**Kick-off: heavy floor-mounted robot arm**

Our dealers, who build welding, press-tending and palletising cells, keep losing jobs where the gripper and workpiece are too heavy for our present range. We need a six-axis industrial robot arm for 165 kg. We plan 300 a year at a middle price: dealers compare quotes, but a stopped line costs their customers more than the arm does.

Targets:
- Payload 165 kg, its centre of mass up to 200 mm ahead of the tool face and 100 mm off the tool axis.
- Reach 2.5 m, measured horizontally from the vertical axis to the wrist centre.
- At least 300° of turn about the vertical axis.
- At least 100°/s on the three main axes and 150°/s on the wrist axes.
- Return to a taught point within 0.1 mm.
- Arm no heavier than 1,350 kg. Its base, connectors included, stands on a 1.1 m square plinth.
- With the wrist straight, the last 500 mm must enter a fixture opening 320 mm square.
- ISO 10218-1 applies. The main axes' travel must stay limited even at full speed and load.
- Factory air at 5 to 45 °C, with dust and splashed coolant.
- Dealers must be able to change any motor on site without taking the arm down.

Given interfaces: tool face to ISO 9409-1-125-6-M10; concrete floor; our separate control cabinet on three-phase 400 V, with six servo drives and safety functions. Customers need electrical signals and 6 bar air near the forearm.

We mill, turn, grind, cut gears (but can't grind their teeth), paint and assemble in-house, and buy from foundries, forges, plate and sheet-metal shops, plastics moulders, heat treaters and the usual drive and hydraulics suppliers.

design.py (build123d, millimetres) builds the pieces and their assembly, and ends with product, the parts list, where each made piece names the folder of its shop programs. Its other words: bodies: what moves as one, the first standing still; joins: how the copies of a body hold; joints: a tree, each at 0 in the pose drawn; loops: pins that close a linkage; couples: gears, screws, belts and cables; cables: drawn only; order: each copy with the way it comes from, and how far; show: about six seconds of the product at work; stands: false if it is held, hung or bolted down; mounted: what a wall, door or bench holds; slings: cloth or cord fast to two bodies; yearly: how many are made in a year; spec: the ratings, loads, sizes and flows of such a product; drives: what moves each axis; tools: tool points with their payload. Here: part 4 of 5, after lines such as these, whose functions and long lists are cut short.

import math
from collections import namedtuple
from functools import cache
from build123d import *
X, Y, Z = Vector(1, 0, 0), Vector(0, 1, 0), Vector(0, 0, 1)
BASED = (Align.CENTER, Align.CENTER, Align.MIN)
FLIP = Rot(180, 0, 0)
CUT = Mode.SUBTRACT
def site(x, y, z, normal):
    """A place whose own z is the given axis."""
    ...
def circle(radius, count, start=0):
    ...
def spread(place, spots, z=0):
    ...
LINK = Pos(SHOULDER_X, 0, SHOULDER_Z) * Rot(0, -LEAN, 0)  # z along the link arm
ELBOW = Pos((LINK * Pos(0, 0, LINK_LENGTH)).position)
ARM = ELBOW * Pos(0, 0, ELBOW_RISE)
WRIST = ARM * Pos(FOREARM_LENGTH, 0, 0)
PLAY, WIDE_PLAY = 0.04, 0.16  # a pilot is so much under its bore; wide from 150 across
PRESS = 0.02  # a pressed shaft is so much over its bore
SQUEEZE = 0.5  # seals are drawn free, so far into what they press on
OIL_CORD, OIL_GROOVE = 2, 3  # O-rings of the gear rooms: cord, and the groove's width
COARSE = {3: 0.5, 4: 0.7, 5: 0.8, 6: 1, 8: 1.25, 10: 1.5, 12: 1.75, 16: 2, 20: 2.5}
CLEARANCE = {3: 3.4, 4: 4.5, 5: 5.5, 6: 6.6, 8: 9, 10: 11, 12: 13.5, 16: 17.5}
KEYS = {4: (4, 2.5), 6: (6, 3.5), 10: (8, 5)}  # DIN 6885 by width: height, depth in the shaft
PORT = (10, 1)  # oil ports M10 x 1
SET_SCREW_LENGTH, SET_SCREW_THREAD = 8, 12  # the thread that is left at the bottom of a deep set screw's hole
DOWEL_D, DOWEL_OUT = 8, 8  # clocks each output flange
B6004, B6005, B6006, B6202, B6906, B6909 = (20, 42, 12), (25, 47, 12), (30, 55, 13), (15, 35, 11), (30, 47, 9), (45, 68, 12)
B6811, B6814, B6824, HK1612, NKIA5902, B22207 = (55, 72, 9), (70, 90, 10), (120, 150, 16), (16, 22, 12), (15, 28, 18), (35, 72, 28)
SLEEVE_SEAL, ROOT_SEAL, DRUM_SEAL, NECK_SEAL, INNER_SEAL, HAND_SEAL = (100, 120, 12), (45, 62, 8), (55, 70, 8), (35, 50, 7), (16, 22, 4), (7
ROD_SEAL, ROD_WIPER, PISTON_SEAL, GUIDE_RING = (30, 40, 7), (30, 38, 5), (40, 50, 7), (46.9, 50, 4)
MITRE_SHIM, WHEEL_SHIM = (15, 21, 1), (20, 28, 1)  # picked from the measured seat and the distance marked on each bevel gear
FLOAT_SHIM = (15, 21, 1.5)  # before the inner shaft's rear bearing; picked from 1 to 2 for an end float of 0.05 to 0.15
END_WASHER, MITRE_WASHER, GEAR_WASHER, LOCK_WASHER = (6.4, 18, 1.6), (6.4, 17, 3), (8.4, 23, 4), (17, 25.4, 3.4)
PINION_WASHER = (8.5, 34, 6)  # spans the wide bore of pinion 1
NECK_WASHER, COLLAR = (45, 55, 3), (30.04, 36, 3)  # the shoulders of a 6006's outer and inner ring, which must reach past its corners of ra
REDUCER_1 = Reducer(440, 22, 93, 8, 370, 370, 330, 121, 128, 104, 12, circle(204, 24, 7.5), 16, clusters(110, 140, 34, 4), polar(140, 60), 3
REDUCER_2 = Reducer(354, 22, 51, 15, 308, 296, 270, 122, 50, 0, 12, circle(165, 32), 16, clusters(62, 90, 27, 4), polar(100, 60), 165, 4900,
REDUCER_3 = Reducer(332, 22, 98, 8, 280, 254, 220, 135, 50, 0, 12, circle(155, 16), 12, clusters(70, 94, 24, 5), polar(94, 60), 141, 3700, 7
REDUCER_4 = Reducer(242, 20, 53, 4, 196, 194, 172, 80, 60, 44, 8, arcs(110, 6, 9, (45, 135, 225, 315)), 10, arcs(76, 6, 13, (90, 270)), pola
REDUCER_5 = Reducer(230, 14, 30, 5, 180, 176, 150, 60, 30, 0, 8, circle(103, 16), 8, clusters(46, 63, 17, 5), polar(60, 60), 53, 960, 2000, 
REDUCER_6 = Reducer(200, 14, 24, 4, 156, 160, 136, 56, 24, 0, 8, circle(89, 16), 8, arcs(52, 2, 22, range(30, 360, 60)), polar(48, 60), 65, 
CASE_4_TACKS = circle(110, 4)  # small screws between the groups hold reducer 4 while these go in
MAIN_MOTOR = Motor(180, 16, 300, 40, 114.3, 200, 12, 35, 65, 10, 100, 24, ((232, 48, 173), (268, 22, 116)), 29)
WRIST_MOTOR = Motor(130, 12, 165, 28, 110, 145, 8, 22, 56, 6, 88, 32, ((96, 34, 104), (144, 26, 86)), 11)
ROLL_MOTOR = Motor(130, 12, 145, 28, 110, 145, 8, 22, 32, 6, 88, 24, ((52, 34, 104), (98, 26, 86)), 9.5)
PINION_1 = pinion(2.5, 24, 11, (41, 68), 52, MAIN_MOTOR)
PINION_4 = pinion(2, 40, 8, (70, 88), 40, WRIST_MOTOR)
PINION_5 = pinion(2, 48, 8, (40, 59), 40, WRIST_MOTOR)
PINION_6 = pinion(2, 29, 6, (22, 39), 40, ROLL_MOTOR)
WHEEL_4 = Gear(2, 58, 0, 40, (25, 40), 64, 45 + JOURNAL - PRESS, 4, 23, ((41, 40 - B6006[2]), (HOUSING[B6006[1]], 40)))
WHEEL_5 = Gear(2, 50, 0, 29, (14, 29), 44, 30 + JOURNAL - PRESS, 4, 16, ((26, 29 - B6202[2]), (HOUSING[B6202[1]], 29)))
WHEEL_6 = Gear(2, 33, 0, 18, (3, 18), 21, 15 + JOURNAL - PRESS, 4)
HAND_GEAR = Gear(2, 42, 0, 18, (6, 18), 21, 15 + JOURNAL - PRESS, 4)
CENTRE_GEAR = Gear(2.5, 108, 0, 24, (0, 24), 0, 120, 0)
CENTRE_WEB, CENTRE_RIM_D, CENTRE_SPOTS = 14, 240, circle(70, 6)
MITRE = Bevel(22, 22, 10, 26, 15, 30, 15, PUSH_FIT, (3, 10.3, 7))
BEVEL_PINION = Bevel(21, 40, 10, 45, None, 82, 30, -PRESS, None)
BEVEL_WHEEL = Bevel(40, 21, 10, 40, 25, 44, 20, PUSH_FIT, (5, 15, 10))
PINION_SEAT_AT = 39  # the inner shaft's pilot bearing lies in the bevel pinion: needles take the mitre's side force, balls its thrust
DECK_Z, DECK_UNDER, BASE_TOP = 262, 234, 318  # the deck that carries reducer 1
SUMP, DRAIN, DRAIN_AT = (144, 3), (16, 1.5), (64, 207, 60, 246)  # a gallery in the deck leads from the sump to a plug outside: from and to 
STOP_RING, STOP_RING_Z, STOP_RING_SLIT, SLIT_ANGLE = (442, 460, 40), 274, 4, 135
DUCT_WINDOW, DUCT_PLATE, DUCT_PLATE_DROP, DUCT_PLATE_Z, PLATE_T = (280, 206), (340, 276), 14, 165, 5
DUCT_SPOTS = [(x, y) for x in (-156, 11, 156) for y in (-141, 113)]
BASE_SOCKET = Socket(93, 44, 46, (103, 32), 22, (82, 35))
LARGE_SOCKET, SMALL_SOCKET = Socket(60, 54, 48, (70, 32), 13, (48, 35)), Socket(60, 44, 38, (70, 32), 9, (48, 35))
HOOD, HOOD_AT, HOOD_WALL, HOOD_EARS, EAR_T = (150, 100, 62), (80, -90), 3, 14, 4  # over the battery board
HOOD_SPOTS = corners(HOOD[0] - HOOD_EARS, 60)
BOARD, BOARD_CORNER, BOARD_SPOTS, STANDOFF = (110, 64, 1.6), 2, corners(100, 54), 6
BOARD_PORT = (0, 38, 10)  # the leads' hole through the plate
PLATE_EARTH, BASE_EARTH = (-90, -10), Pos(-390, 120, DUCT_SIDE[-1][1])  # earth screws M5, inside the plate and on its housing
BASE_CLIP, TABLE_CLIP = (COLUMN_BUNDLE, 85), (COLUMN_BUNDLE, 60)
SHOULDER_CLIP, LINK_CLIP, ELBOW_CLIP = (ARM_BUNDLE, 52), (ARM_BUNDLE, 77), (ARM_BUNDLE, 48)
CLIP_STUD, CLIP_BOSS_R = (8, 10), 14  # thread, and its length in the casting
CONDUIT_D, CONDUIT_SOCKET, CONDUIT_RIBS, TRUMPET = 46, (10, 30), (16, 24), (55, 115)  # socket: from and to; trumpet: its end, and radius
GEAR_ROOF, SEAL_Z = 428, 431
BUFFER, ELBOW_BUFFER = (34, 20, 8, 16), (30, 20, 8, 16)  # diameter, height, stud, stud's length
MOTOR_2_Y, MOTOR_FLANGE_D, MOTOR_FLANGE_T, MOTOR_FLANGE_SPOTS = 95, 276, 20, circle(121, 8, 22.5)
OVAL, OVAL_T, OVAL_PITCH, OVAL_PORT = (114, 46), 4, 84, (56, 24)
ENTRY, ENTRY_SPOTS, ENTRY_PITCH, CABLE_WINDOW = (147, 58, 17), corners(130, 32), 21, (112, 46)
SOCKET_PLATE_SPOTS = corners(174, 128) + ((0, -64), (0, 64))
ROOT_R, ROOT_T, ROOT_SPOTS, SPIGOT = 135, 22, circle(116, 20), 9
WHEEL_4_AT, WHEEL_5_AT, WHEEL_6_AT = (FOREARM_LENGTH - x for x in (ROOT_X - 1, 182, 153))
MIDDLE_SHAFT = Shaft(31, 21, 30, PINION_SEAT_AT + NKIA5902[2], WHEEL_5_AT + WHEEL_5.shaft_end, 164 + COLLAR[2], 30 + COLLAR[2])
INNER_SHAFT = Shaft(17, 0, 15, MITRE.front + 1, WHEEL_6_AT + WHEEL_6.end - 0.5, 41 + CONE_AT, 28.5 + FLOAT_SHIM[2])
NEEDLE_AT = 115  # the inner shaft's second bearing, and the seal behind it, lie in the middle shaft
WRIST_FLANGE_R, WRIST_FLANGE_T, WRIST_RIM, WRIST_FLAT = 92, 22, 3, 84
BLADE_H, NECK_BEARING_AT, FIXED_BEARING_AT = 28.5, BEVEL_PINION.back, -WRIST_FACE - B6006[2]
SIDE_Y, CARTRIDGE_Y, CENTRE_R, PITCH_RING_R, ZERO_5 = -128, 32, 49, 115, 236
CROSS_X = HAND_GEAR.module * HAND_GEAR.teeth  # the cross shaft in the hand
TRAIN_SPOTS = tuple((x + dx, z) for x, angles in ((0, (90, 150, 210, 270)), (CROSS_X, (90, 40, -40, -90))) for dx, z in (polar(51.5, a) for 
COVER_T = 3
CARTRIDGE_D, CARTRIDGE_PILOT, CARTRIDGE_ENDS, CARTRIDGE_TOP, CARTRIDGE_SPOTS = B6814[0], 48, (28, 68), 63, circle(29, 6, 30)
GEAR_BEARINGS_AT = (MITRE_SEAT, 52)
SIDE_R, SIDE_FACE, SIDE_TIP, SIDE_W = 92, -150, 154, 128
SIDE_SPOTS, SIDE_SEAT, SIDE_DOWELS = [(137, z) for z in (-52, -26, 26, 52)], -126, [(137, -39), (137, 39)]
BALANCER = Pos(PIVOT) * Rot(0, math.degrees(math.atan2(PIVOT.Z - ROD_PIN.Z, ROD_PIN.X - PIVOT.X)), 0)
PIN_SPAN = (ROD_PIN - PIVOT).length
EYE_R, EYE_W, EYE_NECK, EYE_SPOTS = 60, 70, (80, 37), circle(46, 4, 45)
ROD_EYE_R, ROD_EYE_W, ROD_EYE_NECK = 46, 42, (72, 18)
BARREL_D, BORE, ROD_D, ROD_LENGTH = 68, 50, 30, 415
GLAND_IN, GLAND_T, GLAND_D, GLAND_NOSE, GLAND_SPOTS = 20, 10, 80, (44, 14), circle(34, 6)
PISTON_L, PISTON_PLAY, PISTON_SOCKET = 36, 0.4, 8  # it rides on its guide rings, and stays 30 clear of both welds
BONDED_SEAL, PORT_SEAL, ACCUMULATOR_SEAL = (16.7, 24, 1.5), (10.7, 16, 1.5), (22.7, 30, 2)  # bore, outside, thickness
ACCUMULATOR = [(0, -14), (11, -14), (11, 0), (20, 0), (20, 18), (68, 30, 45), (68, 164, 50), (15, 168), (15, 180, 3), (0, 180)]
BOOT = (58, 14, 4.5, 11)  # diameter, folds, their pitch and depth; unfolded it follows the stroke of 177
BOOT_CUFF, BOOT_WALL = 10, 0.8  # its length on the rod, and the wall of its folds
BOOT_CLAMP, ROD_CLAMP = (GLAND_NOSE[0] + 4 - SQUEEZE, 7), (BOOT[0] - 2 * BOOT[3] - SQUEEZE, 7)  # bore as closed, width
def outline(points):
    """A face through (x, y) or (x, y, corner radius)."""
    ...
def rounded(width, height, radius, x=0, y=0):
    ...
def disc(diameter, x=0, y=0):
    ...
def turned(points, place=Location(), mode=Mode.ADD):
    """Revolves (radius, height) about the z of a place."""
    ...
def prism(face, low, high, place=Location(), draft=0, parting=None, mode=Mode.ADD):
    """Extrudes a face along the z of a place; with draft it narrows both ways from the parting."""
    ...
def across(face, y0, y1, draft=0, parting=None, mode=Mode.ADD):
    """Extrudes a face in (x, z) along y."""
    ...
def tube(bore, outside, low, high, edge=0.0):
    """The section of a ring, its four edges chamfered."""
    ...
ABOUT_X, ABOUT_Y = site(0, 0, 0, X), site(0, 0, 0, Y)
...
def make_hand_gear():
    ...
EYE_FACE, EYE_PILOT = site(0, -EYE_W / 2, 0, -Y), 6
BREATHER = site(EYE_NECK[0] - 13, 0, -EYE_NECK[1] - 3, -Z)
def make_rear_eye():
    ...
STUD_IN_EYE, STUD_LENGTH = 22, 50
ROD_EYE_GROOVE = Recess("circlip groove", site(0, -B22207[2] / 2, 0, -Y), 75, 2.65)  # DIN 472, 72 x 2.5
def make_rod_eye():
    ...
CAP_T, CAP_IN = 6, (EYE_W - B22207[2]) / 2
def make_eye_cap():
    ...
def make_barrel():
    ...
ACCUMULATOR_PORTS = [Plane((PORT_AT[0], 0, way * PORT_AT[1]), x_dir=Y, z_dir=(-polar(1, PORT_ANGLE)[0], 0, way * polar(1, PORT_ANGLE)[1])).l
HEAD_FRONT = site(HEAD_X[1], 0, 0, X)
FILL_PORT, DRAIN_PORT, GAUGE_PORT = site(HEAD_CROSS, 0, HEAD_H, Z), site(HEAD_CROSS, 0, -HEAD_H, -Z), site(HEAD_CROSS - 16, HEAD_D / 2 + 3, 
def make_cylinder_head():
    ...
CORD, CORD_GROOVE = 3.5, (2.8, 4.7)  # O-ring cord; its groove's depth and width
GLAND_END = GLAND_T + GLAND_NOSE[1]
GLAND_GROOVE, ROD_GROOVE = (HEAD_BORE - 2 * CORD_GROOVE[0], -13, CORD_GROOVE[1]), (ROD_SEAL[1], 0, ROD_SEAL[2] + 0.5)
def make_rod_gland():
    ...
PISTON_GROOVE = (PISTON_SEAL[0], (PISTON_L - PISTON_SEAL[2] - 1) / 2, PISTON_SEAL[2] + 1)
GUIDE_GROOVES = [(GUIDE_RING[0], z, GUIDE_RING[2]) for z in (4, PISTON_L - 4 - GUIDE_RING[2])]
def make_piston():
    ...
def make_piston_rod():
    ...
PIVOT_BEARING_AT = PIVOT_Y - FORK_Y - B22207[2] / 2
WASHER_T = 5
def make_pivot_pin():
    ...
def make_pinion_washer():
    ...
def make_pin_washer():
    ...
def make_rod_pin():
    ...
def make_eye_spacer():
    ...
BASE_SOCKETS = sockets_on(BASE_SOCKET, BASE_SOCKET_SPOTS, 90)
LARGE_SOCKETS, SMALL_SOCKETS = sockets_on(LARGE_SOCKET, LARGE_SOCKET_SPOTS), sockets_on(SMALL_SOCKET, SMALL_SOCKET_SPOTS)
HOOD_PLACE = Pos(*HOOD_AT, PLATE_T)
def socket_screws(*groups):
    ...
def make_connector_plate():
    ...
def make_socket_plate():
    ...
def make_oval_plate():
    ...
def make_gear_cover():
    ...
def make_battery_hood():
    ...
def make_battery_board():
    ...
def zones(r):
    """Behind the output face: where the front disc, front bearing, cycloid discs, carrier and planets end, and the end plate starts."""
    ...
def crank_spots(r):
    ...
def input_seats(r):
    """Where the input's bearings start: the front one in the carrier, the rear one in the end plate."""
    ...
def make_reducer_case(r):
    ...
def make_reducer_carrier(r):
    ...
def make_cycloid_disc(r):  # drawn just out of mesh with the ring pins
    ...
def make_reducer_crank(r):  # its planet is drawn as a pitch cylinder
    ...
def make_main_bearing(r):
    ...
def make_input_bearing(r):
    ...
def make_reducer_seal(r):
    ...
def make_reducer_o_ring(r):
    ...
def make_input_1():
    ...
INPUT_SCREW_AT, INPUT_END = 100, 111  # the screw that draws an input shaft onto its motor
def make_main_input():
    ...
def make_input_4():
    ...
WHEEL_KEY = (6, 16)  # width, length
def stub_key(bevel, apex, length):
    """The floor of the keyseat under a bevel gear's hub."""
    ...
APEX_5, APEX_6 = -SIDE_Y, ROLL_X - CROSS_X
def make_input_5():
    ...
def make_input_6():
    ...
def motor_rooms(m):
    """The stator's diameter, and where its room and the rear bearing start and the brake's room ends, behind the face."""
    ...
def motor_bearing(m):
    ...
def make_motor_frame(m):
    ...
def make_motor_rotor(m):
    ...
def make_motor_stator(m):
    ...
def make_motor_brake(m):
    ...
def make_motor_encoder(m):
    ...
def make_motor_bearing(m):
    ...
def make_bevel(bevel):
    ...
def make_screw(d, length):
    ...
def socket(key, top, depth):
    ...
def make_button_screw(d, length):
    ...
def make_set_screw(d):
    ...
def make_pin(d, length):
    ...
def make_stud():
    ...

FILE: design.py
def make_plug(d, length, collar, key):
    with BuildPart() as plug:
        turned([(0, -length), (d / 2 - 0.7, -length), (d / 2, 0.7 - length), (d / 2, 0), (collar / 2, 0), (collar / 2, 2.5), (collar / 2 - 0.5, 3), (0, 3)])
        socket(key, 3, key)
    return plug.part


def make_taper_plug(d, length):  # drawn at the middle diameter of its 1:16 thread
    with BuildPart() as plug:
        turned(tube(0, d, -length, 0, 0.6))
        socket(d / 2, 0, length / 2)
    return plug.part


def make_clip(size, conduit=False):
    """Two rubber-lined half rings, screwed together at their ears, on a stud; its y runs along the harness."""
    (bore, height), (stud, length) = size, CLIP_STUD
    with BuildPart() as clip:
        turned([(0, -length), (stud / 2, -length), (stud / 2, 0), (6.5, 0), (6.5, height - bore / 2 - 2), (0, height - bore / 2 - 2)])
        across(rounded(bore + 40, 8, 1, 0, height), -8, 8)
        across(disc(bore + 12, 0, height), -10, 10)
        across(disc(bore, 0, height), -10, 10, mode=CUT)
        if conduit:
            r, (start, end), (lip, bend), axis = CONDUIT_D / 2, CONDUIT_SOCKET, TRUMPET, site(0, 0, height, Y)
            turned([(bore / 2 + 2, start - 4), (r + 6, start - 4), (r + 6, end), (r + 8, lip), (r + 2.6, lip), (r, (end + lip) / 2, bend), (r, start), (bore / 2 + 2, start)], axis)
            for rib in CONDUIT_RIBS:
                turned(tube(CONDUIT_D - 3, CONDUIT_D + 2, rib - 1, rib + 1), axis)
    return clip.part


def entry_spots():
    return [(ENTRY_PITCH * column, ENTRY_PITCH * row) for column in range(-2, 3) for row in (-0.5, 0.5)]


def make_cable_entry():  # all its grommets are drawn for the thickest cable
    with BuildPart() as frame:
        prism(rounded(*ENTRY[:2], 6), 0, ENTRY[2])
        for spots, d in ((entry_spots(), 15), (ENTRY_SPOTS, CLEARANCE[5])):
            with Locations(*spots):
                Cylinder(d / 2, ENTRY[2], align=BASED, mode=CUT)
    return frame.part


LUG_T, LUG_BARREL = 1, (7.5, 13.7, 5.6)  # from, to, diameter


def make_earth_lug():
    start, end, d = LUG_BARREL
    with BuildPart() as lug:
        prism(disc(9.5), 0, LUG_T)
        prism(rounded(start + 1, 4.8, 0.5, start / 2 + 0.5), 0, LUG_T)
        turned(tube(d - 2 * LUG_T, d, start, end), site(0, 0, d / 2 + 0.1, X))
        prism(disc(5.3), 0, LUG_T, mode=CUT)
    return lug.part


def make_fitting(body, height):
    """A breather, filling valve, bursting disc or gauge on an M10 x 1 stem: a hexagon, then its body."""
    with BuildPart() as fitting:
        turned(tube(0, PORT[0], -8, 0))
        with BuildSketch():
            RegularPolygon(7, 6, major_radius=False)
        extrude(amount=7)
        turned(tube(0, body, 7, height, 1.5))
        turned(tube(0, 3, -8, 5), mode=CUT)
    return fitting.part


def make_cable_gland():
    with BuildPart() as gland:
        turned(tube(0, 20, -12, 0))
        with BuildSketch():
            RegularPolygon(12, 6, major_radius=False)
        extrude(amount=16)
        turned([(0, 16), (11.5, 16), (11.5, 24, 4), (0, 24)])
        turned(tube(0, 12, -12, 24), mode=CUT)
    return gland.part


def make_key(width, length):
    with BuildPart() as key:
        prism(key_face(width, length), 0, KEYS[width][0])
    return key.part


def make_circlip(groove_d, free_d, thickness):
    with BuildPart() as clip:
        turned(tube(min(groove_d, free_d), max(groove_d, free_d), 0, thickness))
        prism(outline([(0, -1.2), (50, -2.8), (50, 2.8), (0, 1.2)]), 0, thickness, mode=CUT)
    return clip.part


def make_ring(size, inner):
    """A bearing's inner ring with its row of balls, or its outer ring with their race."""
    bore, outside, width = size
    pitch, ball = (bore + outside) / 4, 0.15 * (outside - bore)
    with BuildPart() as ring:
        turned(tube(bore, 2 * pitch - ball, 0, width, 0.3) if inner else tube(2 * pitch + ball, outside, 0, width, 0.3))
        half = ball if inner else ball + 0.04
        turned([(pitch + x, width / 2 + z) for x, z in circle(half, 8, 22.5)], mode=Mode.ADD if inner else CUT)
    return ring.part


def make_lip_seal(size):
    shaft, bore, width = size
    r, h = shaft / 2, (bore - shaft) / 2
    with BuildPart() as seal:
        turned([(r + (a * h or -SQUEEZE), b * width) for a, b in ((0.15, 0), (0.93, 0), (1 + 0.1 / h, 0.1), (1 + 0.1 / h, 1), (0.75, 1), (0.72, 0.3), (0.3, 0.3), (0.3, 0.95), (0.15, 0.95), (0, 0.75), (0, 0.65), (0.15, 0.3))])
    return seal.part


def make_o_ring(inside, cord):
    with BuildPart() as ring:
        Torus((inside + cord) / 2, cord / 2)
    return ring.part


def make_oil_ring(bore):
    return make_o_ring(bore, OIL_CORD)


def make_buffer(size):
    d, height, stud, length = size
    with BuildPart() as buffer:
        turned([(0, -length), (stud / 2, -length), (stud / 2, 0), (d / 2, 0), (d / 2, height, 5), (0, height)])
    return buffer.part


def make_accumulator():
    with BuildPart() as accumulator:
        turned(ACCUMULATOR)
        turned([(0, -14), (4, -14), (4, 27), (60, 39, 37), (60, 156, 42), (0, 160)], mode=CUT)
    return accumulator.part


BOOT_FOLDS = [(BOOT[0] / 2 - BOOT[3] * (k % 2), GLAND_END + 4 + k * BOOT[2] / 2) for k in range(2 * BOOT[1])]


def make_boot():
    """Its cuffs are clamped on gland and rod; the folds between them stretch with the stroke."""
    (cuff, end), nose, rod = BOOT_FOLDS[-1], GLAND_NOSE[0] / 2, ROD_D / 2
    crests = [[(r, z - BOOT_WALL), (r, z + BOOT_WALL)] if r > cuff else [(r, z)] for r, z in BOOT_FOLDS]
    roots = [[(r - 1.5, z)] if r > cuff else [(r - 1.5, z - BOOT_WALL), (r - 1.5, z + BOOT_WALL)] for r, z in BOOT_FOLDS[:-1]]
    outside = [(nose + 2, GLAND_T + 1), (nose + 2, GLAND_END), *sum(crests, []), (cuff, end + BOOT_CUFF)]
    inside = [(nose - SQUEEZE / 4, GLAND_T + 1), (nose - SQUEEZE / 4, GLAND_END + 0.5), *sum(roots, []), (rod - SQUEEZE / 4, end - BOOT_WALL), (rod - SQUEEZE / 4, end + BOOT_CUFF)]
    with BuildPart() as boot:
        turned(outside + inside[::-1])
    return boot.part


def make_ear_clamp(size):
    bore, width = size
    with BuildPart() as clamp:
        turned(tube(bore, bore + 1.6, 0, width))
        prism(rounded(3.5, 6, 1, bore / 2 + 2), 0, width)
    return clamp.part


def make_wiper():
    """Its case is pressed into the gland's nose, and its lip leans outward on the rod."""
    rod, case, width = ROD_WIPER[0] / 2, ROD_WIPER[1] / 2 + 0.1, ROD_WIPER[2]
    with BuildPart() as wiper:
        turned([(rod + 1, 0), (case - 0.4, 0), (case, 0.5), (case, width), (rod + 2.2, width), (rod + 0.6, width + 3), (rod - SQUEEZE, width + 3), (rod + 1, width - 1)])
    return wiper.part


def make_connector(s):
    """A bulkhead housing with an open recess and a latch at each end."""
    with BuildPart() as housing:
        prism(rounded(s.pitch[0] + 10, s.width, 4), 0, 4)
        prism(rounded(s.length, s.width - 2, 4), 4, s.height)
        prism(rounded(s.length - 8, s.width - 10, 2), s.height - 14, s.height, mode=CUT)
        for way in (-1, 1):
            root, tip, top = s.length / 2 - 1, s.length / 2 + s.latch, s.height + s.latch
            latch = [(root, 14), (tip, 18), (tip, top), (tip - 9, top), (tip - 9, top - 4), (tip - 4, top - 4), (tip - 4, 22), (root, 20)]
            across(outline([(way * x, z) for x, z in latch]), 5 - s.pitch[1] / 2, s.pitch[1] / 2 - 5)
        with Locations(*socket_spots(s)):
            Cylinder(CLEARANCE[4] / 2, 4, align=BASED, mode=CUT)
    return housing.part


def make_plain_ring(size, edge=0.0):
    bore, outside, width = size
    with BuildPart() as ring:
        turned(tube(bore, outside, 0, width, edge))
    return ring.part


def make_neck_washer():
    bore, outside, width = NECK_WASHER
    return make_plain_ring((bore, outside - 0.1, width))


def make_needle_bearing():  # cup and needles are drawn as one ring
    bore, outside, width = HK1612
    return make_plain_ring((bore + PLAY / 2, outside + 2 * PRESS, width), 0.4)


def make_shim(size):
    return make_plain_ring((size[0] + 0.1, *size[1:]))


def make_guide_ring():
    """A strip that is bent round the piston, open at its joint."""
    bore, outside, width = GUIDE_RING
    return make_circlip(bore, outside - PLAY, width - 0.1)


def make_piston_seal():
    """A U-cup whose lips open toward the oil."""
    a, b, width = PISTON_SEAL[0] / 2, PISTON_SEAL[1] / 2, PISTON_SEAL[2]
    with BuildPart() as seal:
        turned([(a, 0), (b - 0.2, 0), (b - 0.2, 3), (b + SQUEEZE, width - 0.7), (b - 0.2, width), (b - 1.4, width), ((a + b) / 2, 3.5), (a + 1.4, width), (a, width), (a - 0.2, width - 0.7), (a, 3)])
    return seal.part


def make_grommet():
    r = BOARD_PORT[2] / 2
    with BuildPart() as grommet:
        turned([(2, -2), (r - 0.5, -2), (r + 0.8, 0), (r, 0), (r, PLATE_T), (r + 2, PLATE_T), (r + 2, PLATE_T + 2), (2, PLATE_T + 2)])
    return grommet.part


def make_board_spacer():
    with BuildPart() as spacer:
        turned(tube(3.2, 6, 0, STANDOFF))
    return spacer.part


# ================================================================ where the copies stand
def at(places, piece):
    return [place * piece for place in places]


def on(frame, places, z=0):
    return [frame * place * Pos(0, 0, z) for place in places]


def main_bearings(r, place):
    a, b, c, *_ = zones(r)
    return [place * Pos(0, 0, z) for z in (b, c - (a - b))]


def cycloid_discs(r, place):
    _, b, c, *_ = zones(r)
    return [place * Pos(0, 0, z) for z in (c, (b + c) / 2 + 0.5)]


def input_bearings(r, place):
    return [place * Pos(0, 0, z) for z in input_seats(r)]


def motor_bearings(m, frames):
    _, front, rear, _ = motor_rooms(m)
    return [frame * Pos(0, 0, z) for frame in frames for z in (front, rear - motor_bearing(m)[2])]


def keys_on(shaft, keys):
    return [shaft * key_place(d, 4, z) for d, z, _ in keys]


def in_groove(frame, groove):
    return sunk(frame * groove.place, OIL_CORD / 2 - SQUEEZE)


def motor_on(face, plugs):
    """A motor on a face, its shaft pointing in and its plugs pointing the given way."""
    into = -Plane(face).z_dir
    return Plane(face.position, x_dir=plugs.cross(into), z_dir=into).location


MAIN_FRAMES = [motor_on(MOTOR_1_FACE, Y), motor_on(MOTOR_FLANGE * Pos(0, 0, MOTOR_FLANGE_H), Z), motor_on(ELBOW * MOTOR_3_FACE, -X)]
WRIST_FRAMES = [motor_on(ELBOW * face, plugs) for face, plugs in zip(WRIST_MOTOR_FACES, (Z, Y, Y))]
CENTRE = Pos(0, 0, DECK_Z + REDUCER_1.length + 16)

ROTOR_1 = in_mesh(CENTRE, CENTRE_GEAR.teeth, MAIN_FRAMES[0], PINION_1.teeth)
MAIN_ROTORS = [ROTOR_1, *MAIN_FRAMES[1:]]

# The wrist's three trains, each from its reducer back to its motor.
BACKWARD = WRIST * site(0, 0, 0, -X)
CARTRIDGES = on(WRIST, [CARTRIDGE_1, CARTRIDGE_2])
OUTER = BACKWARD
ROTOR_4 = in_mesh(OUTER, WHEEL_4.teeth, WRIST_FRAMES[0], PINION_4.teeth)
INPUT_5 = WRIST * site(0, 0, 0, -Y)
MIDDLE = in_mesh(INPUT_5, BEVEL_WHEEL.teeth, BACKWARD, BEVEL_PINION.teeth)
ROTOR_5 = in_mesh(MIDDLE, WHEEL_5.teeth, WRIST_FRAMES[1], PINION_5.teeth)
INPUT_6 = WRIST * site(CROSS_X, 0, 0, X)
CROSS = in_mesh(INPUT_6, MITRE.teeth, CARTRIDGES[1], MITRE.teeth)
TRANSFER = in_mesh(CROSS, HAND_GEAR.teeth, CARTRIDGES[0], HAND_GEAR.teeth)
INNER = in_mesh(TRANSFER, MITRE.teeth, BACKWARD, MITRE.teeth)
ROTOR_6 = in_mesh(INNER, WHEEL_6.teeth, WRIST_FRAMES[2], PINION_6.teeth)

ROD_EYE = BALANCER * Pos(PIN_SPAN, 0, 0)
ROD = ROD_EYE * site(-ROD_EYE_NECK[0] - LOCK_WASHER[2] - ROD_LENGTH, 0, 0, X)
PISTON = sunk(ROD, PISTON_L - PISTON_SOCKET)
OIL_PORTS = TABLE_PORTS + on(MOTOR_FLANGE, FLANGE_PORTS) + on(ELBOW, DRUM_PORTS + CASE_PORTS) + on(ARM, FOREARM_PORTS) + on(WRIST, [*WRIST_PORTS, TRAIN_PORT, *HAND_PORTS])
MITRES = [INNER, TRANSFER, CROSS, INPUT_6]
SHAFT_ENDS = [INNER * Pos(0, 0, WHEEL_6_AT + WHEEL_6.end), *on(Location(), (TRANSFER, CROSS), GEAR_END)]
MITRE_ENDS = [place * Pos(0, 0, MITRE.front) * FLIP for place in MITRES]
PINIONS = ((ROTOR_1, PINION_1), (ROTOR_4, PINION_4), (ROTOR_5, PINION_5), (ROTOR_6, PINION_6))
PINION_1_END, *GEAR_ENDS = [rotor * Pos(0, 0, gear.beyond[0][1]) for rotor, gear in PINIONS] + [INPUT_5 * Pos(0, 0, BEVEL_WHEEL.front) * FLIP]
COLLARS = [MIDDLE * Pos(0, 0, z) for z in (MIDDLE_SHAFT.rear - MIDDLE_SHAFT.rear_l, FIXED_BEARING_AT + B6006[2])]
STOP_RING_PLACE = Pos(0, 0, STOP_RING_Z)
MIDDLE_BEARINGS = [OUTER * Pos(0, 0, z) for z in (WHEEL_4_AT + WHEEL_4.end - B6006[2], FIXED_BEARING_AT)]
INPUT_5_KEY, INPUT_6_KEY = WRIST * CASE_5 * stub_key(BEVEL_WHEEL, APEX_5, WHEEL_KEY[1]), WRIST * CASE_6 * stub_key(MITRE, APEX_6, MITRE_KEY[2])
INNER_BEARING, PILOT_BEARING = (MIDDLE * Pos(0, 0, z) for z in (WHEEL_5_AT + WHEEL_5.end - B6202[2], PINION_SEAT_AT))
NECK_BEARINGS = [MIDDLE * Pos(0, 0, NECK_BEARING_AT + k * B6906[2]) for k in range(2)]
HEAD_PORTS = on(BALANCER, [DRAIN_PORT, FILL_PORT, GAUGE_PORT])
HEAD_FITTINGS = on(Location(), HEAD_PORTS, PORT_SEAL[2])
PIN_LOCKS = [PIVOT_LOCK, LINK * ROD_PIN_LOCK]
CLIPS = [BASE_CLIP_FOOT * Rot(0, 0, 90), TABLE_CLIP_FOOT, SHOULDER_CLIP_FOOT, *on(LINK, LINK_CLIP_FEET), ELBOW * ELBOW_CLIP_FOOT]
EARTH_LUGS = [DUCT * Pos(*PLATE_EARTH) * FLIP, LINK * LINK_EARTH * Rot(0, 0, 180)]


if __name__ == "__main__":
    assembly = Compound(children=[
        make_base(),  # Base-1
        make_cable_sleeve(),  # Cable sleeve-1
        STOP_RING_PLACE * make_stop_ring(),  # Stop ring-1
        STOP_RING_PLACE * STOP_SCREW * make_screw(16, 70),  # Stop ring screw-1
        DUCT * make_connector_plate(),  # Connector plate-1
        *[p * make_screw(6, 16) for p in spread(DUCT, DUCT_SPOTS, PLATE_T)],  # Connector plate screw
        *at(on(DUCT, BASE_SOCKETS[0]), make_connector(BASE_SOCKET)),  # Base connector
        *[p * make_screw(4, 8) for p in on(DUCT, socket_screws(BASE_SOCKETS), 4)],  # Base connector screw
        DUCT * HOOD_PLACE * Pos(*BOARD_PORT[:2], -PLATE_T) * make_grommet(),  # Grommet-1
        DUCT * HOOD_PLACE * make_battery_hood(),  # Battery hood-1
        *[p * make_screw(4, 8) for p in spread(DUCT * HOOD_PLACE, HOOD_SPOTS, EAR_T)],  # Hood screw
        DUCT * HOOD_PLACE * Pos(0, 0, STANDOFF) * make_battery_board(),  # Battery board-1
        *at(spread(DUCT * HOOD_PLACE, BOARD_SPOTS), make_board_spacer()),  # Board spacer
        *[p * make_screw(3, 12) for p in spread(DUCT * HOOD_PLACE, BOARD_SPOTS, STANDOFF + BOARD[2])],  # Board screw
        OUT_1 * make_reducer_case(REDUCER_1),  # Reducer 1 case-1
        OUT_1 * make_reducer_carrier(REDUCER_1),  # Reducer 1 carrier-1
        *at(main_bearings(REDUCER_1, OUT_1), make_main_bearing(REDUCER_1)),  # Reducer 1 main bearing
        *at(cycloid_discs(REDUCER_1, OUT_1), make_cycloid_disc(REDUCER_1)),  # Reducer 1 cycloid disc
        *at(spread(OUT_1, crank_spots(REDUCER_1)), make_reducer_crank(REDUCER_1)),  # Reducer 1 crank
        sunk(OUT_1, REDUCER_1.front + 1) * FLIP * make_reducer_seal(REDUCER_1),  # Reducer 1 lip seal-1
        sunk(OUT_1, REDUCER_1.seat + 6.7) * make_reducer_o_ring(REDUCER_1),  # Reducer 1 O-ring-1
        OUT_1 * make_input_1(),  # Reducer 1 input-1
        *at(input_bearings(REDUCER_1, OUT_1), make_input_bearing(REDUCER_1)),  # Reducer 1 input bearing
        *[p * make_screw(16, 55) for p in spread(OUT_1, REDUCER_1.carrier_spots, DECK_Z - DECK_UNDER)],  # Carrier 1 screw
        *[p * make_screw(12, 40) for p in case_screws(REDUCER_1, OUT_1)],  # Case 1 screw
        CENTRE * make_centre_gear(),  # Centre gear-1
        *[p * make_screw(8, 25) for p in spread(CENTRE, CENTRE_SPOTS, CENTRE_WEB)],  # Centre gear screw
        make_turntable(),  # Turntable-1
        STOP_PIN_SEAT * make_stop_pin(),  # Stop pin-1
        Pos(0, 0, SEAL_Z + SLEEVE_SEAL[2]) * FLIP * make_lip_seal(SLEEVE_SEAL),  # Sleeve seal-1
        ROTOR_1 * make_pinion_1(),  # Pinion 1-1
        *at(MAIN_FRAMES, make_motor_frame(MAIN_MOTOR)),  # Main motor frame
        *at(MAIN_ROTORS, make_motor_rotor(MAIN_MOTOR)),  # Main motor rotor
        *at(MAIN_FRAMES, make_motor_stator(MAIN_MOTOR)),  # Main motor stator
        *at(MAIN_FRAMES, make_motor_brake(MAIN_MOTOR)),  # Main motor brake
        *at(MAIN_FRAMES, make_motor_encoder(MAIN_MOTOR)),  # Main motor encoder
        *at(motor_bearings(MAIN_MOTOR, MAIN_FRAMES), make_motor_bearing(MAIN_MOTOR)),  # Main motor bearing
        *[p * make_screw(12, 35) for p in [s for frame in MAIN_FRAMES for s in motor_screws(MAIN_MOTOR, frame * FLIP)]],  # Main motor screw
        *at([BLOCK_BUFFER, LINK * HUB_BUFFER], make_buffer(BUFFER)),  # Shoulder buffer
        LIFT_POINT * make_plug(16, 12, 21, 8),  # Lifting point plug-1
        CASE_2 * make_reducer_case(REDUCER_2),  # Reducer 2 case-1
        LINK * OUT_2 * make_reducer_carrier(REDUCER_2),  # Reducer 2 carrier-1
        *at(main_bearings(REDUCER_2, CASE_2), make_main_bearing(REDUCER_2)),  # Reducer 2 main bearing
        *at(cycloid_discs(REDUCER_2, LINK * OUT_2), make_cycloid_disc(REDUCER_2)),  # Reducer 2 cycloid disc
        *at(spread(LINK * OUT_2, crank_spots(REDUCER_2)), make_reducer_crank(REDUCER_2)),  # Reducer 2 crank
        sunk(CASE_2, REDUCER_2.front + 1) * FLIP * make_reducer_seal(REDUCER_2),  # Reducer 2 lip seal-1
        sunk(CASE_2, REDUCER_2.seat + 6.7) * make_reducer_o_ring(REDUCER_2),  # Reducer 2 O-ring-1
        MAIN_FRAMES[1] * make_main_input(),  # Reducer 2 input-1
        *[p * make_screw(12, 40) for p in case_screws(REDUCER_2, CASE_2)],  # Case 2 screw
        *[p * make_screw(16, 110) for p in [s * FLIP for s in spread(LINK * OUT_2, REDUCER_2.carrier_spots, zones(REDUCER_2)[3])]],  # Carrier 2 screw
        MOTOR_FLANGE * make_motor_flange(),  # Motor flange-1
        *[p * make_screw(12, 40) for p in spread(MOTOR_FLANGE, MOTOR_FLANGE_SPOTS, MOTOR_FLANGE_T)],  # Motor flange screw
        LINK * make_link_arm(),  # Link arm-1
        *at(on(LINK, BUFFERS_3), make_buffer(ELBOW_BUFFER)),  # Elbow buffer
        *at(on(LINK, OVALS), make_oval_plate()),  # Oval plate
        *at([s for oval in on(LINK, OVALS) for s in spread(oval, OVAL_SPOTS, OVAL_T)], make_button_screw(6, 12)),  # Oval plate screw
        ELBOW * CASE_3 * make_reducer_case(REDUCER_3),  # Reducer 3 case-1
        LINK * OUT_3 * make_reducer_carrier(REDUCER_3),  # Reducer 3 carrier-1
        *at(main_bearings(REDUCER_3, ELBOW * CASE_3), make_main_bearing(REDUCER_3)),  # Reducer 3 main bearing
        *at(cycloid_discs(REDUCER_3, LINK * OUT_3), make_cycloid_disc(REDUCER_3)),  # Reducer 3 cycloid disc
        *at(spread(LINK * OUT_3, crank_spots(REDUCER_3)), make_reducer_crank(REDUCER_3)),  # Reducer 3 crank
        sunk(ELBOW * CASE_3, REDUCER_3.front + 1) * FLIP * make_reducer_seal(REDUCER_3),  # Reducer 3 lip seal-1
        sunk(ELBOW * CASE_3, REDUCER_3.seat + 6.7) * make_reducer_o_ring(REDUCER_3),  # Reducer 3 O-ring-1
        MAIN_FRAMES[2] * make_main_input(),  # Reducer 3 input-1
        *[p * make_screw(12, 40) for p in case_screws(REDUCER_3, ELBOW * CASE_3)],  # Case 3 screw
        *[p * make_screw(12, 65) for p in spread(LINK * OUT_3, REDUCER_3.carrier_spots, HEAD_WALL)],  # Carrier 3 screw
        *[p * make_screw(8, 50) for p in on(Location(), MAIN_FRAMES[1:], INPUT_SCREW_AT)],  # Input screw
        ELBOW * make_elbow_housing(),  # Elbow housing-1
        ELBOW * SOCKET_SEAT * make_socket_plate(),  # Socket plate-1
        *[p * make_screw(6, 16) for p in spread(ELBOW * SOCKET_SEAT, SOCKET_PLATE_SPOTS, PLATE_T)],  # Socket plate screw
        *at(on(ELBOW * SOCKET_SEAT, LARGE_SOCKETS[0]), make_connector(LARGE_SOCKET)),  # Large socket
        *at(on(ELBOW * SOCKET_SEAT, SMALL_SOCKETS[0]), make_connector(SMALL_SOCKET)),  # Small socket
        *[p * make_screw(4, 8) for p in on(ELBOW * SOCKET_SEAT, socket_screws(LARGE_SOCKETS, SMALL_SOCKETS), 4)],  # Socket screw
        *at(on(ELBOW, GLANDS), make_cable_gland()),  # Cable gland
        *at(WRIST_FRAMES[:2], make_motor_frame(WRIST_MOTOR)),  # Wrist motor frame
        *at([ROTOR_4, ROTOR_5], make_motor_rotor(WRIST_MOTOR)),  # Wrist motor rotor
        *at(WRIST_FRAMES[:2], make_motor_stator(WRIST_MOTOR)),  # Wrist motor stator
        *at(WRIST_FRAMES[:2], make_motor_brake(WRIST_MOTOR)),  # Wrist motor brake
        *at(WRIST_FRAMES[:2], make_motor_encoder(WRIST_MOTOR)),  # Wrist motor encoder
        *at(motor_bearings(WRIST_MOTOR, WRIST_FRAMES[:2]), make_motor_bearing(WRIST_MOTOR)),  # Wrist motor bearing
        *at(WRIST_FRAMES[2:], make_motor_frame(ROLL_MOTOR)),  # Roll motor frame
        *at([ROTOR_6], make_motor_rotor(ROLL_MOTOR)),  # Roll motor rotor
        *at(WRIST_FRAMES[2:], make_motor_stator(ROLL_MOTOR)),  # Roll motor stator
        *at(WRIST_FRAMES[2:], make_motor_brake(ROLL_MOTOR)),  # Roll motor brake
        *at(WRIST_FRAMES[2:], make_motor_encoder(ROLL_MOTOR)),  # Roll motor encoder
        *at(motor_bearings(ROLL_MOTOR, WRIST_FRAMES[2:]), make_motor_bearing(ROLL_MOTOR)),  # Roll motor bearing
        *[p * make_screw(8, 20) for p in [s for frame in WRIST_FRAMES for s in motor_screws(WRIST_MOTOR, frame * FLIP)]],  # Wrist motor screw
        ROTOR_4 * make_pinion_4(),  # Pinion 4-1
        ROTOR_5 * make_pinion_5(),  # Pinion 5-1
        ROTOR_6 * make_pinion_6(),  # Pinion 6-1
        PINION_1_END * make_pinion_washer(),  # Pinion washer-1
        *at(GEAR_ENDS, make_plain_ring(GEAR_WASHER)),  # Gear washer
        *at([*on(Location(), GEAR_ENDS, GEAR_WASHER[2]), PINION_1_END * Pos(0, 0, PINION_WASHER[2])], make_button_screw(8, 20)),  # Gear screw
        ARM * make_forearm(),  # Forearm-1
        *[p * make_screw(12, 40) for p in spread(ARM * ROOT_FRONT, ROOT_SPOTS)],  # Forearm screw
        *at(spread(ELBOW * ARM_SEAT, [ARM_DOWEL], -10) + spread(WRIST * SIDE_JOINT, SIDE_DOWELS, -10), make_pin(DOWEL_D + PRESS / 2, 20)),  # Dowel
        *at([sunk(ARM * ROOT, B6909[2])], make_ring(B6909, False)),  # Root bearing outer ring
        *at([sunk(ARM * ROOT, B6909[2])], make_ring(B6909, True)),  # Root bearing inner ring
        sunk(ARM * ROOT, B6909[2] + ROOT_SEAL[2] + 1) * make_lip_seal(ROOT_SEAL),  # Root seal-1
        ARM * FOREARM_DRUM[-1].place * make_lip_seal(DRUM_SEAL),  # Drum seal-1
        OUTER * make_outer_shaft(),  # Outer shaft-1
        OUTER * Pos(0, 0, WHEEL_4_AT) * make_wheel_4(),  # Wheel 4-1
        MIDDLE * make_middle_shaft(),  # Middle shaft-1
        MIDDLE * Pos(0, 0, WHEEL_5_AT) * make_wheel_5(),  # Wheel 5-1
        INNER * make_inner_shaft(),  # Inner shaft-1
        INNER * Pos(0, 0, WHEEL_6_AT) * make_wheel_6(),  # Wheel 6-1
        *at(keys_on(OUTER, OUTER_KEYS) + keys_on(MIDDLE, MIDDLE_KEYS[:1]), make_key(4, 20)),  # Long key
        *at(keys_on(INNER, INNER_KEYS) + keys_on(TRANSFER, GEAR_SHAFT_KEYS) + keys_on(CROSS, GEAR_SHAFT_KEYS) + keys_on(MIDDLE, MIDDLE_KEYS[1:]) + [INPUT_6_KEY], make_key(4, 12)),  # Short key
        INPUT_5_KEY * make_key(*WHEEL_KEY),  # Wheel key-1
        *at(MIDDLE_BEARINGS, make_ring(B6006, False)),  # Middle bearing outer ring
        *at(MIDDLE_BEARINGS, make_ring(B6006, True)),  # Middle bearing inner ring
        INNER_BEARING * make_ring(B6202, False),  # Inner bearing outer ring-1
        INNER_BEARING * make_ring(B6202, True),  # Inner bearing inner ring-1
        PILOT_BEARING * make_ring(NKIA5902, False),  # Pilot bearing outer ring-1
        PILOT_BEARING * make_ring(NKIA5902, True),  # Pilot bearing inner ring-1
        *at(NECK_BEARINGS, make_ring(B6906, False)),  # Neck bearing outer ring
        *at(NECK_BEARINGS, make_ring(B6906, True)),  # Neck bearing inner ring
        OUTER * make_neck_spacer(),  # Neck spacer-1
        INNER * make_mitre_spacer(),  # Mitre spacer-1
        INNER * Pos(0, 0, MIDDLE_SHAFT.front) * make_cone_collar(),  # Cone collar-1
        INNER * Pos(0, 0, INNER_SHAFT.rear - INNER_SHAFT.rear_l) * make_shim(FLOAT_SHIM),  # Bearing shim-1
        MIDDLE * Pos(0, 0, NEEDLE_AT) * make_needle_bearing(),  # Needle bearing-1
        MIDDLE * Pos(0, 0, INNER_SEAL_AT + INNER_SEAL[2]) * FLIP * make_lip_seal(INNER_SEAL),  # Inner seal-1
        OUTER * Pos(0, 0, NECK_WASHER_AT) * FLIP * make_lip_seal(NECK_SEAL),  # Neck seal-1
        OUTER * Pos(0, 0, NECK_WASHER_AT) * make_neck_washer(),  # Neck washer-1
        *at(COLLARS, make_bearing_collar()),  # Bearing collar
        *at(SHAFT_ENDS, make_plain_ring(END_WASHER)),  # End washer
        *at(MITRE_ENDS, make_plain_ring(MITRE_WASHER)),  # Mitre washer
        *at([*on(Location(), SHAFT_ENDS, END_WASHER[2]), *on(Location(), MITRE_ENDS, MITRE_WASHER[2])], make_button_screw(6, 12)),  # End screw
        ARM * CASE_4 * make_reducer_case(REDUCER_4),  # Reducer 4 case-1
        WRIST * OUT_4 * make_reducer_carrier(REDUCER_4),  # Reducer 4 carrier-1
        *at(main_bearings(REDUCER_4, ARM * CASE_4), make_main_bearing(REDUCER_4)),  # Reducer 4 main bearing
        *at(cycloid_discs(REDUCER_4, WRIST * OUT_4), make_cycloid_disc(REDUCER_4)),  # Reducer 4 cycloid disc
        *at(spread(WRIST * OUT_4, crank_spots(REDUCER_4)), make_reducer_crank(REDUCER_4)),  # Reducer 4 crank
        sunk(ARM * CASE_4, REDUCER_4.front + 1) * FLIP * make_reducer_seal(REDUCER_4),  # Reducer 4 lip seal-1
        sunk(ARM * CASE_4, REDUCER_4.seat + 6.7) * make_reducer_o_ring(REDUCER_4),  # Reducer 4 O-ring-1
        ARM * CASE_4 * make_input_4(),  # Reducer 4 input-1
        *at(input_bearings(REDUCER_4, ARM * CASE_4), make_input_bearing(REDUCER_4)),  # Reducer 4 input bearing
        ARM * CASE_4 * Pos(0, 0, input_seats(REDUCER_4)[0] + B6811[2] + DRUM_SEAL[2]) * FLIP * make_lip_seal(DRUM_SEAL),  # Reducer 4 input seal-1
        *[p * make_screw(8, 35) for p in case_screws(REDUCER_4, ARM * CASE_4)],  # Case 4 screw
        *[p * make_screw(5, 30) for p in spread(case_face(REDUCER_4, ARM * CASE_4), CASE_4_TACKS, REDUCER_4.flange_t)],  # Case 4 small screw
        *[p * make_screw(10, 40) for p in spread(WRIST * OUT_4, REDUCER_4.carrier_spots, WRIST_FLANGE_T)],  # Carrier 4 screw
        WRIST * make_wrist_body(),  # Wrist body-1
        MIDDLE * make_bevel(BEVEL_PINION),  # Bevel pinion-1
        INPUT_5 * make_bevel(BEVEL_WHEEL),  # Bevel wheel-1
        *at(MITRES, make_bevel(MITRE)),  # Mitre gear
        *at(on(Location(), MITRES, MITRE.back), make_shim(MITRE_SHIM)),  # Mitre shim
        INPUT_5 * Pos(0, 0, BEVEL_WHEEL.back) * make_shim(WHEEL_SHIM),  # Wheel shim-1
        WRIST * CASE_5 * make_reducer_case(REDUCER_5),  # Reducer 5 case-1
        WRIST * OUT_5 * make_reducer_carrier(REDUCER_5),  # Reducer 5 carrier-1
        *at(main_bearings(REDUCER_5, WRIST * CASE_5), make_main_bearing(REDUCER_5)),  # Reducer 5 main bearing
        *at(cycloid_discs(REDUCER_5, WRIST * OUT_5), make_cycloid_disc(REDUCER_5)),  # Reducer 5 cycloid disc
        *at(spread(WRIST * OUT_5, crank_spots(REDUCER_5)), make_reducer_crank(REDUCER_5)),  # Reducer 5 crank
        sunk(WRIST * CASE_5, REDUCER_5.front + 1) * FLIP * make_reducer_seal(REDUCER_5),  # Reducer 5 lip seal-1
        sunk(WRIST * CASE_5, REDUCER_5.seat + 6.7) * make_reducer_o_ring(REDUCER_5),  # Reducer 5 O-ring-1
        WRIST * CASE_5 * make_input_5(),  # Reducer 5 input-1
        *at(input_bearings(REDUCER_5, WRIST * CASE_5), make_input_bearing(REDUCER_5)),  # Reducer 5 input bearing
        *[p * make_screw(8, 30) for p in case_screws(REDUCER_5, WRIST * CASE_5)],  # Case 5 screw
        *[p * make_screw(8, 35) for p in spread(WRIST * OUT_5, REDUCER_5.carrier_spots, SIDE_Y - SIDE_FACE)],  # Carrier 5 screw
        CARTRIDGES[0] * make_trunnion(),  # Trunnion-1
        *[p * make_screw(5, 40) for p in spread(CARTRIDGES[0], CARTRIDGE_SPOTS, CARTRIDGE_TOP)],  # Trunnion screw
        CARTRIDGES[1] * make_bearing_cartridge(),  # Bearing cartridge-1
        *[p * make_screw(5, 16) for p in spread(CARTRIDGES[1], CARTRIDGE_SPOTS, CARTRIDGE_TOP)],  # Cartridge screw
        *at([place * Pos(0, 0, z) for place in CARTRIDGES for z in GEAR_BEARINGS_AT], make_ring(B6202, False)),  # Cartridge bearing outer ring
        *at([place * Pos(0, 0, z) for place in CARTRIDGES for z in GEAR_BEARINGS_AT], make_ring(B6202, True)),  # Cartridge bearing inner ring
        *at([place * Pos(0, 0, BEARINGS_END) for place in CARTRIDGES], make_circlip(CARTRIDGE_GROOVE[0], 30, 1.5)),  # Bore circlip

        *at([TRANSFER, CROSS], make_gear_shaft()),  # Gear shaft
        *at([place * Pos(0, 0, BEARINGS_END) for place in (TRANSFER, CROSS)], make_hand_gear()),  # Hand gear
        WRIST * make_hand_housing(),  # Hand housing-1
        CARTRIDGES[0] * Pos(0, 0, HAND_SEAL_Y) * make_lip_seal(HAND_SEAL),  # Hand seal-1
        *at([CARTRIDGES[0] * Pos(0, 0, HAND_BEARING_Y)], make_ring(B6814, False)),  # Hand bearing outer ring
        *at([CARTRIDGES[0] * Pos(0, 0, HAND_BEARING_Y)], make_ring(B6814, True)),  # Hand bearing inner ring
        WRIST * HAND_GROOVE.place * make_circlip(HAND_GROOVE.d, 84.5, 2.5),  # Hand snap ring-1
        WRIST * TRAIN_FACE * make_gear_cover(),  # Gear cover-1
        *[p * make_screw(4, 10) for p in spread(WRIST * TRAIN_FACE, TRAIN_SPOTS, COVER_T)],  # Gear cover screw
        WRIST * make_side_plate(),  # Side plate-1
        *[p * make_screw(12, 40) for p in spread(WRIST * site(0, SIDE_SEAT, 0, -Y), SIDE_SPOTS)],  # Side plate screw
        WRIST * CASE_6 * make_reducer_case(REDUCER_6),  # Reducer 6 case-1
        WRIST * CASE_6 * make_reducer_carrier(REDUCER_6),  # Reducer 6 carrier-1
        *at(main_bearings(REDUCER_6, WRIST * CASE_6), make_main_bearing(REDUCER_6)),  # Reducer 6 main bearing
        *at(cycloid_discs(REDUCER_6, WRIST * CASE_6), make_cycloid_disc(REDUCER_6)),  # Reducer 6 cycloid disc
        *at(spread(WRIST * CASE_6, crank_spots(REDUCER_6)), make_reducer_crank(REDUCER_6)),  # Reducer 6 crank
        sunk(WRIST * CASE_6, REDUCER_6.front + 1) * FLIP * make_reducer_seal(REDUCER_6),  # Reducer 6 lip seal-1
        sunk(WRIST * CASE_6, REDUCER_6.seat + 6.7) * make_reducer_o_ring(REDUCER_6),  # Reducer 6 O-ring-1
        WRIST * CASE_6 * make_input_6(),  # Reducer 6 input-1
        *at(input_bearings(REDUCER_6, WRIST * CASE_6), make_input_bearing(REDUCER_6)),  # Reducer 6 input bearing
        *[p * make_screw(8, 25) for p in case_screws(REDUCER_6, WRIST * CASE_6)],  # Case 6 screw
        WRIST * CASE_6 * make_tool_flange(),  # Tool flange-1
        *[p * make_screw(8, 25) for p in spread(WRIST * CASE_6, REDUCER_6.carrier_spots, TOOL_WEB)],  # Carrier 6 screw
        *at(OIL_PORTS, make_taper_plug(PORT[0], 8)),  # Oil plug
        sunk(BASE_DRAIN, 1) * make_taper_plug(DRAIN[0], 10),  # Base drain plug-1
        HEAD_FITTINGS[0] * make_fitting(13, 13),  # Bursting disc-1
        *at([in_groove(Location(), MOTOR_1_GROOVE), in_groove(MOTOR_FLANGE, MOTOR_2_GROOVE), in_groove(ELBOW, MOTOR_3_GROOVE)], make_oil_ring(MOTOR_3_GROOVE.d)),  # Main motor O-ring
        *at([in_groove(ELBOW, seat) for seat in WRIST_MOTOR_GROOVES], make_oil_ring(WRIST_MOTOR_GROOVES[0].d)),  # Wrist motor O-ring
        MOTOR_FLANGE * Pos(0, 0, FLANGE_GROOVE[1] + OIL_GROOVE / 2) * make_oil_ring(FLANGE_GROOVE[0]),  # Motor flange O-ring-1
        in_groove(Location(), CARRIER_1_GROOVE) * make_oil_ring(CARRIER_1_GROOVE.d),  # Carrier 1 O-ring-1
        in_groove(LINK, CARRIER_2_GROOVE) * make_oil_ring(CARRIER_2_GROOVE.d),  # Carrier 2 O-ring-1
        in_groove(ELBOW, ROOT_GROOVE) * make_oil_ring(ROOT_GROOVE.d),  # Forearm O-ring-1
        in_groove(WRIST, CARRIER_4_GROOVE) * make_oil_ring(CARRIER_4_GROOVE.d),  # Carrier 4 O-ring-1
        CLIPS[0] * make_clip(BASE_CLIP),  # Base harness clip-1
        CLIPS[1] * make_clip(TABLE_CLIP),  # Table harness clip-1
        CLIPS[2] * make_clip(SHOULDER_CLIP, conduit=True),  # Shoulder harness clip-1
        *at(CLIPS[3:5], make_clip(LINK_CLIP, conduit=True)),  # Link harness clip
        CLIPS[5] * make_clip(ELBOW_CLIP, conduit=True),  # Elbow harness clip-1
        *at(on(LINK, ENTRIES), make_cable_entry()),  # Cable entry
        *[p * make_screw(5, 25) for p in [s for entry in on(LINK, ENTRIES) for s in spread(entry, ENTRY_SPOTS, ENTRY[2])]],  # Cable entry screw
        *at(EARTH_LUGS, make_earth_lug()),  # Earth lug
        *[p * make_screw(5, 6) for p in on(Location(), EARTH_LUGS, LUG_T) + [BASE_EARTH]],  # Earth screw
        *at(on(Location(), PIN_LOCKS, SET_SCREW_LENGTH - PRESS / 2), make_set_screw(8)),  # Pin set screw
        PIVOT_FACE * make_pivot_pin(),  # Pivot pin-1
        PIVOT_FACE * Pos(0, 0, PIVOT_BEARING_AT + B22207[2]) * make_pin_washer(),  # Pin washer-1
        *[p * make_screw(12, 25) for p in [PIVOT_FACE * Pos(0, 0, PIVOT_BEARING_AT + B22207[2] + WASHER_T)]],  # Pivot screw
        LINK * EAR * make_rod_pin(),  # Rod pin-1
        *at([place * site(0, B22207[2] / 2, 0, -Y) for place in (BALANCER, ROD_EYE)], make_ring(B22207, False)),  # Eye bearing outer ring
        *at([place * site(0, B22207[2] / 2, 0, -Y) for place in (BALANCER, ROD_EYE)], make_ring(B22207, True)),  # Eye bearing inner ring
        BALANCER * make_rear_eye(),  # Rear eye-1
        BALANCER * EYE_FACE * make_eye_cap(),  # Eye cap-1
        *[p * make_screw(6, 16) for p in spread(BALANCER * EYE_FACE, EYE_SPOTS, CAP_T)],  # Eye cap screw
        BALANCER * BREATHER * make_fitting(12, 14),  # Breather-1
        BALANCER * ABOUT_X * make_barrel(),  # Barrel-1
        BALANCER * make_cylinder_head(),  # Cylinder head-1
        *at(on(BALANCER, ACCUMULATOR_PORTS, ACCUMULATOR_SEAL[2]), make_accumulator()),  # Accumulator
        *at(on(BALANCER, ACCUMULATOR_PORTS), make_plain_ring(ACCUMULATOR_SEAL)),  # Accumulator seal
        *at(HEAD_PORTS, make_plain_ring(PORT_SEAL)),  # Port seal
        HEAD_FITTINGS[1] * make_fitting(15, 22),  # Filling valve-1
        HEAD_FITTINGS[2] * make_fitting(40, 30),  # Pressure gauge-1
        BALANCER * HEAD_FRONT * make_rod_gland(),  # Rod gland-1
        *[p * make_screw(6, 20) for p in spread(BALANCER * HEAD_FRONT, GLAND_SPOTS, GLAND_T)],  # Gland screw
        BALANCER * HEAD_FRONT * Pos(0, 0, GLAND_GROOVE[1] + GLAND_GROOVE[2] / 2) * make_o_ring(GLAND_GROOVE[0], CORD),  # Gland O-ring-1
        BALANCER * HEAD_FRONT * Pos(0, 0, ROD_GROOVE[2]) * FLIP * make_lip_seal(ROD_SEAL),  # Rod seal-1
        BALANCER * HEAD_FRONT * make_boot(),  # Rod boot-1
        BALANCER * HEAD_FRONT * Pos(0, 0, GLAND_END - BOOT_CLAMP[1] - 1) * make_ear_clamp(BOOT_CLAMP),  # Boot clamp-1
        BALANCER * HEAD_FRONT * Pos(0, 0, BOOT_FOLDS[-1][1] + BOOT_CUFF - ROD_CLAMP[1] - 1) * make_ear_clamp(ROD_CLAMP),  # Rod clamp-1
        BALANCER * HEAD_FRONT * Pos(0, 0, GLAND_END - ROD_WIPER[2]) * make_wiper(),  # Rod wiper-1
        ROD * make_piston_rod(),  # Piston rod-1
        PISTON * make_piston(),  # Piston-1
        PISTON * Pos(0, 0, PISTON_GROOVE[1]) * make_piston_seal(),  # Piston seal-1
        *at([PISTON * Pos(0, 0, z) for _, z, _ in GUIDE_GROOVES], make_guide_ring()),  # Guide ring
        PISTON * FLIP * make_plain_ring(BONDED_SEAL),  # Bonded seal-1
        *[p * make_screw(16, 50) for p in [PISTON * FLIP * Pos(0, 0, BONDED_SEAL[2])]],  # Piston screw
        ROD * Pos(0, 0, ROD_LENGTH + LOCK_WASHER[2] + STUD_IN_EYE) * make_stud(),  # Rod stud-1
        ROD * Pos(0, 0, ROD_LENGTH) * make_plain_ring(LOCK_WASHER),  # Rod lock washer-1
        ROD_EYE * make_rod_eye(),  # Rod eye-1
        ROD_EYE * ROD_EYE_GROOVE.place * make_circlip(ROD_EYE_GROOVE.d, 63, 2.5),  # Eye circlip-1
        ROD_EYE * ABOUT_Y * make_eye_spacer(),  # Eye spacer-1
    ])


# ================================================================ the product
YELLOW, BLACK, STEEL, DARK_STEEL, RUBBER = "#f7c400 paint", "black paint", "steel", "blackened steel", "black rubber"
IRON, C45, ALLOY, S235, S355 = "ductile iron", "steel C45", "alloy steel 42CrMo4", "mild steel S235", "structural steel S355"
CASE_STEEL = "case-hardening steel 16MnCr5"
REDUCERS = dict(enumerate((REDUCER_1, REDUCER_2, REDUCER_3, REDUCER_4, REDUCER_5, REDUCER_6), 1))
MADE = {
    (IRON, BLACK): ["Base"],
    (IRON, YELLOW): ["Turntable", "Link arm", "Elbow housing", "Forearm", "Wrist body", "Hand housing", "Side plate"],
    (CASE_STEEL, STEEL): ["Centre gear", "Pinion 1", "Pinion 4", "Pinion 5", "Pinion 6", "Wheel 4", "Wheel 5", "Wheel 6", "Hand gear"],
    (C45, STEEL): ["Cable sleeve", "Outer shaft", "Middle shaft", "Inner shaft", "Neck spacer", "Mitre spacer", "Bearing collar", "Cone collar", "Pinion washer", "Trunnion", "Bearing cartridge", "Gear shaft"],
    (C45, DARK_STEEL): ["Motor flange", "Tool flange", "Pin washer", "Eye cap", "Rod eye", "Eye spacer"],
    (IRON, DARK_STEEL): ["Rod gland"],
    (IRON, STEEL): ["Piston"],
    (ALLOY, DARK_STEEL): ["Pivot pin", "Rod pin", "Stop pin"],
    (ALLOY, BLACK): ["Stop ring"],
    (C45, "chrome"): ["Piston rod"],
    (S355, BLACK): ["Barrel"],
    ("cast steel", BLACK): ["Rear eye", "Cylinder head"],
    (S235, BLACK): ["Connector plate"],
    (S235, YELLOW): ["Socket plate", "Oval plate", "Gear cover"],
    ("ABS", "black plastic"): ["Battery hood"],
    ("FR4", "green plastic"): ["Battery board"],
}
MATERIALS = {name: material for (material, _), names in MADE.items() for name in names}
# Every screw, the end screws of the gears and the rod's stud too, is fitted with threadlocker.
SCREWS = {  # ISO 4762, class 12.9: size, length, copies, finish
    "Connector plate screw": (6, 16, 6, DARK_STEEL),
    "Base connector screw": (4, 8, 12, DARK_STEEL),
    "Hood screw": (4, 8, 4, DARK_STEEL),
    "Board screw": (3, 12, 4, DARK_STEEL),
    "Stop ring screw": (16, 70, 1, DARK_STEEL),
    "Carrier 1 screw": (16, 55, 18, DARK_STEEL),
    "Case 1 screw": (12, 40, 24, DARK_STEEL),
    "Centre gear screw": (8, 25, 6, DARK_STEEL),
    "Main motor screw": (12, 35, 12, DARK_STEEL),
    "Case 2 screw": (12, 40, 32, YELLOW),
    "Carrier 2 screw": (16, 110, 18, DARK_STEEL),
    "Motor flange screw": (12, 40, 8, DARK_STEEL),
    "Case 3 screw": (12, 40, 16, YELLOW),
    "Carrier 3 screw": (12, 65, 24, YELLOW),
    "Input screw": (8, 50, 2, DARK_STEEL),
    "Socket plate screw": (6, 16, 6, YELLOW),
    "Socket screw": (4, 8, 16, YELLOW),
    "Wrist motor screw": (8, 20, 12, DARK_STEEL),
    "Forearm screw": (12, 40, len(ROOT_SPOTS), YELLOW),
    "Case 4 screw": (8, 35, 24, YELLOW),
    "Case 4 small screw": (5, 30, 4, YELLOW),
    "Carrier 4 screw": (10, 40, 12, YELLOW),
    "Case 5 screw": (8, 30, 16, YELLOW),
    "Carrier 5 screw": (8, 35, 24, YELLOW),
    "Trunnion screw": (5, 40, 6, DARK_STEEL),
    "Cartridge screw": (5, 16, 6, DARK_STEEL),
    "Gear cover screw": (4, 10, 8, YELLOW),
    "Side plate screw": (12, 40, 4, YELLOW),
    "Case 6 screw": (8, 25, 16, DARK_STEEL),
    "Carrier 6 screw": (8, 25, 12, DARK_STEEL),
    "Cable entry screw": (5, 25, 8, DARK_STEEL),
    "Earth screw": (5, 6, 3, DARK_STEEL),
    "Pivot screw": (12, 25, 1, DARK_STEEL),
    "Eye cap screw": (6, 16, 4, DARK_STEEL),
    "Gland screw": (6, 20, 6, DARK_STEEL),
    "Piston screw": (16, 50, 1, DARK_STEEL),
}


def bought(name, finish, material, grams=None, threads=None):
    return {"bought": name, "finish": finish, "material": material, **({"grams": round(grams)} if grams else {}), **({"threads": threads} if threads else {})}


def thread(d, z0, z1, spots=((0, 0),), male=False, pitch=0):
    return [{"male": male, "d": d, "pitch": pitch or COARSE[d], "from": [x, y, z0], "to": [x, y, z1]} for x, y in spots]
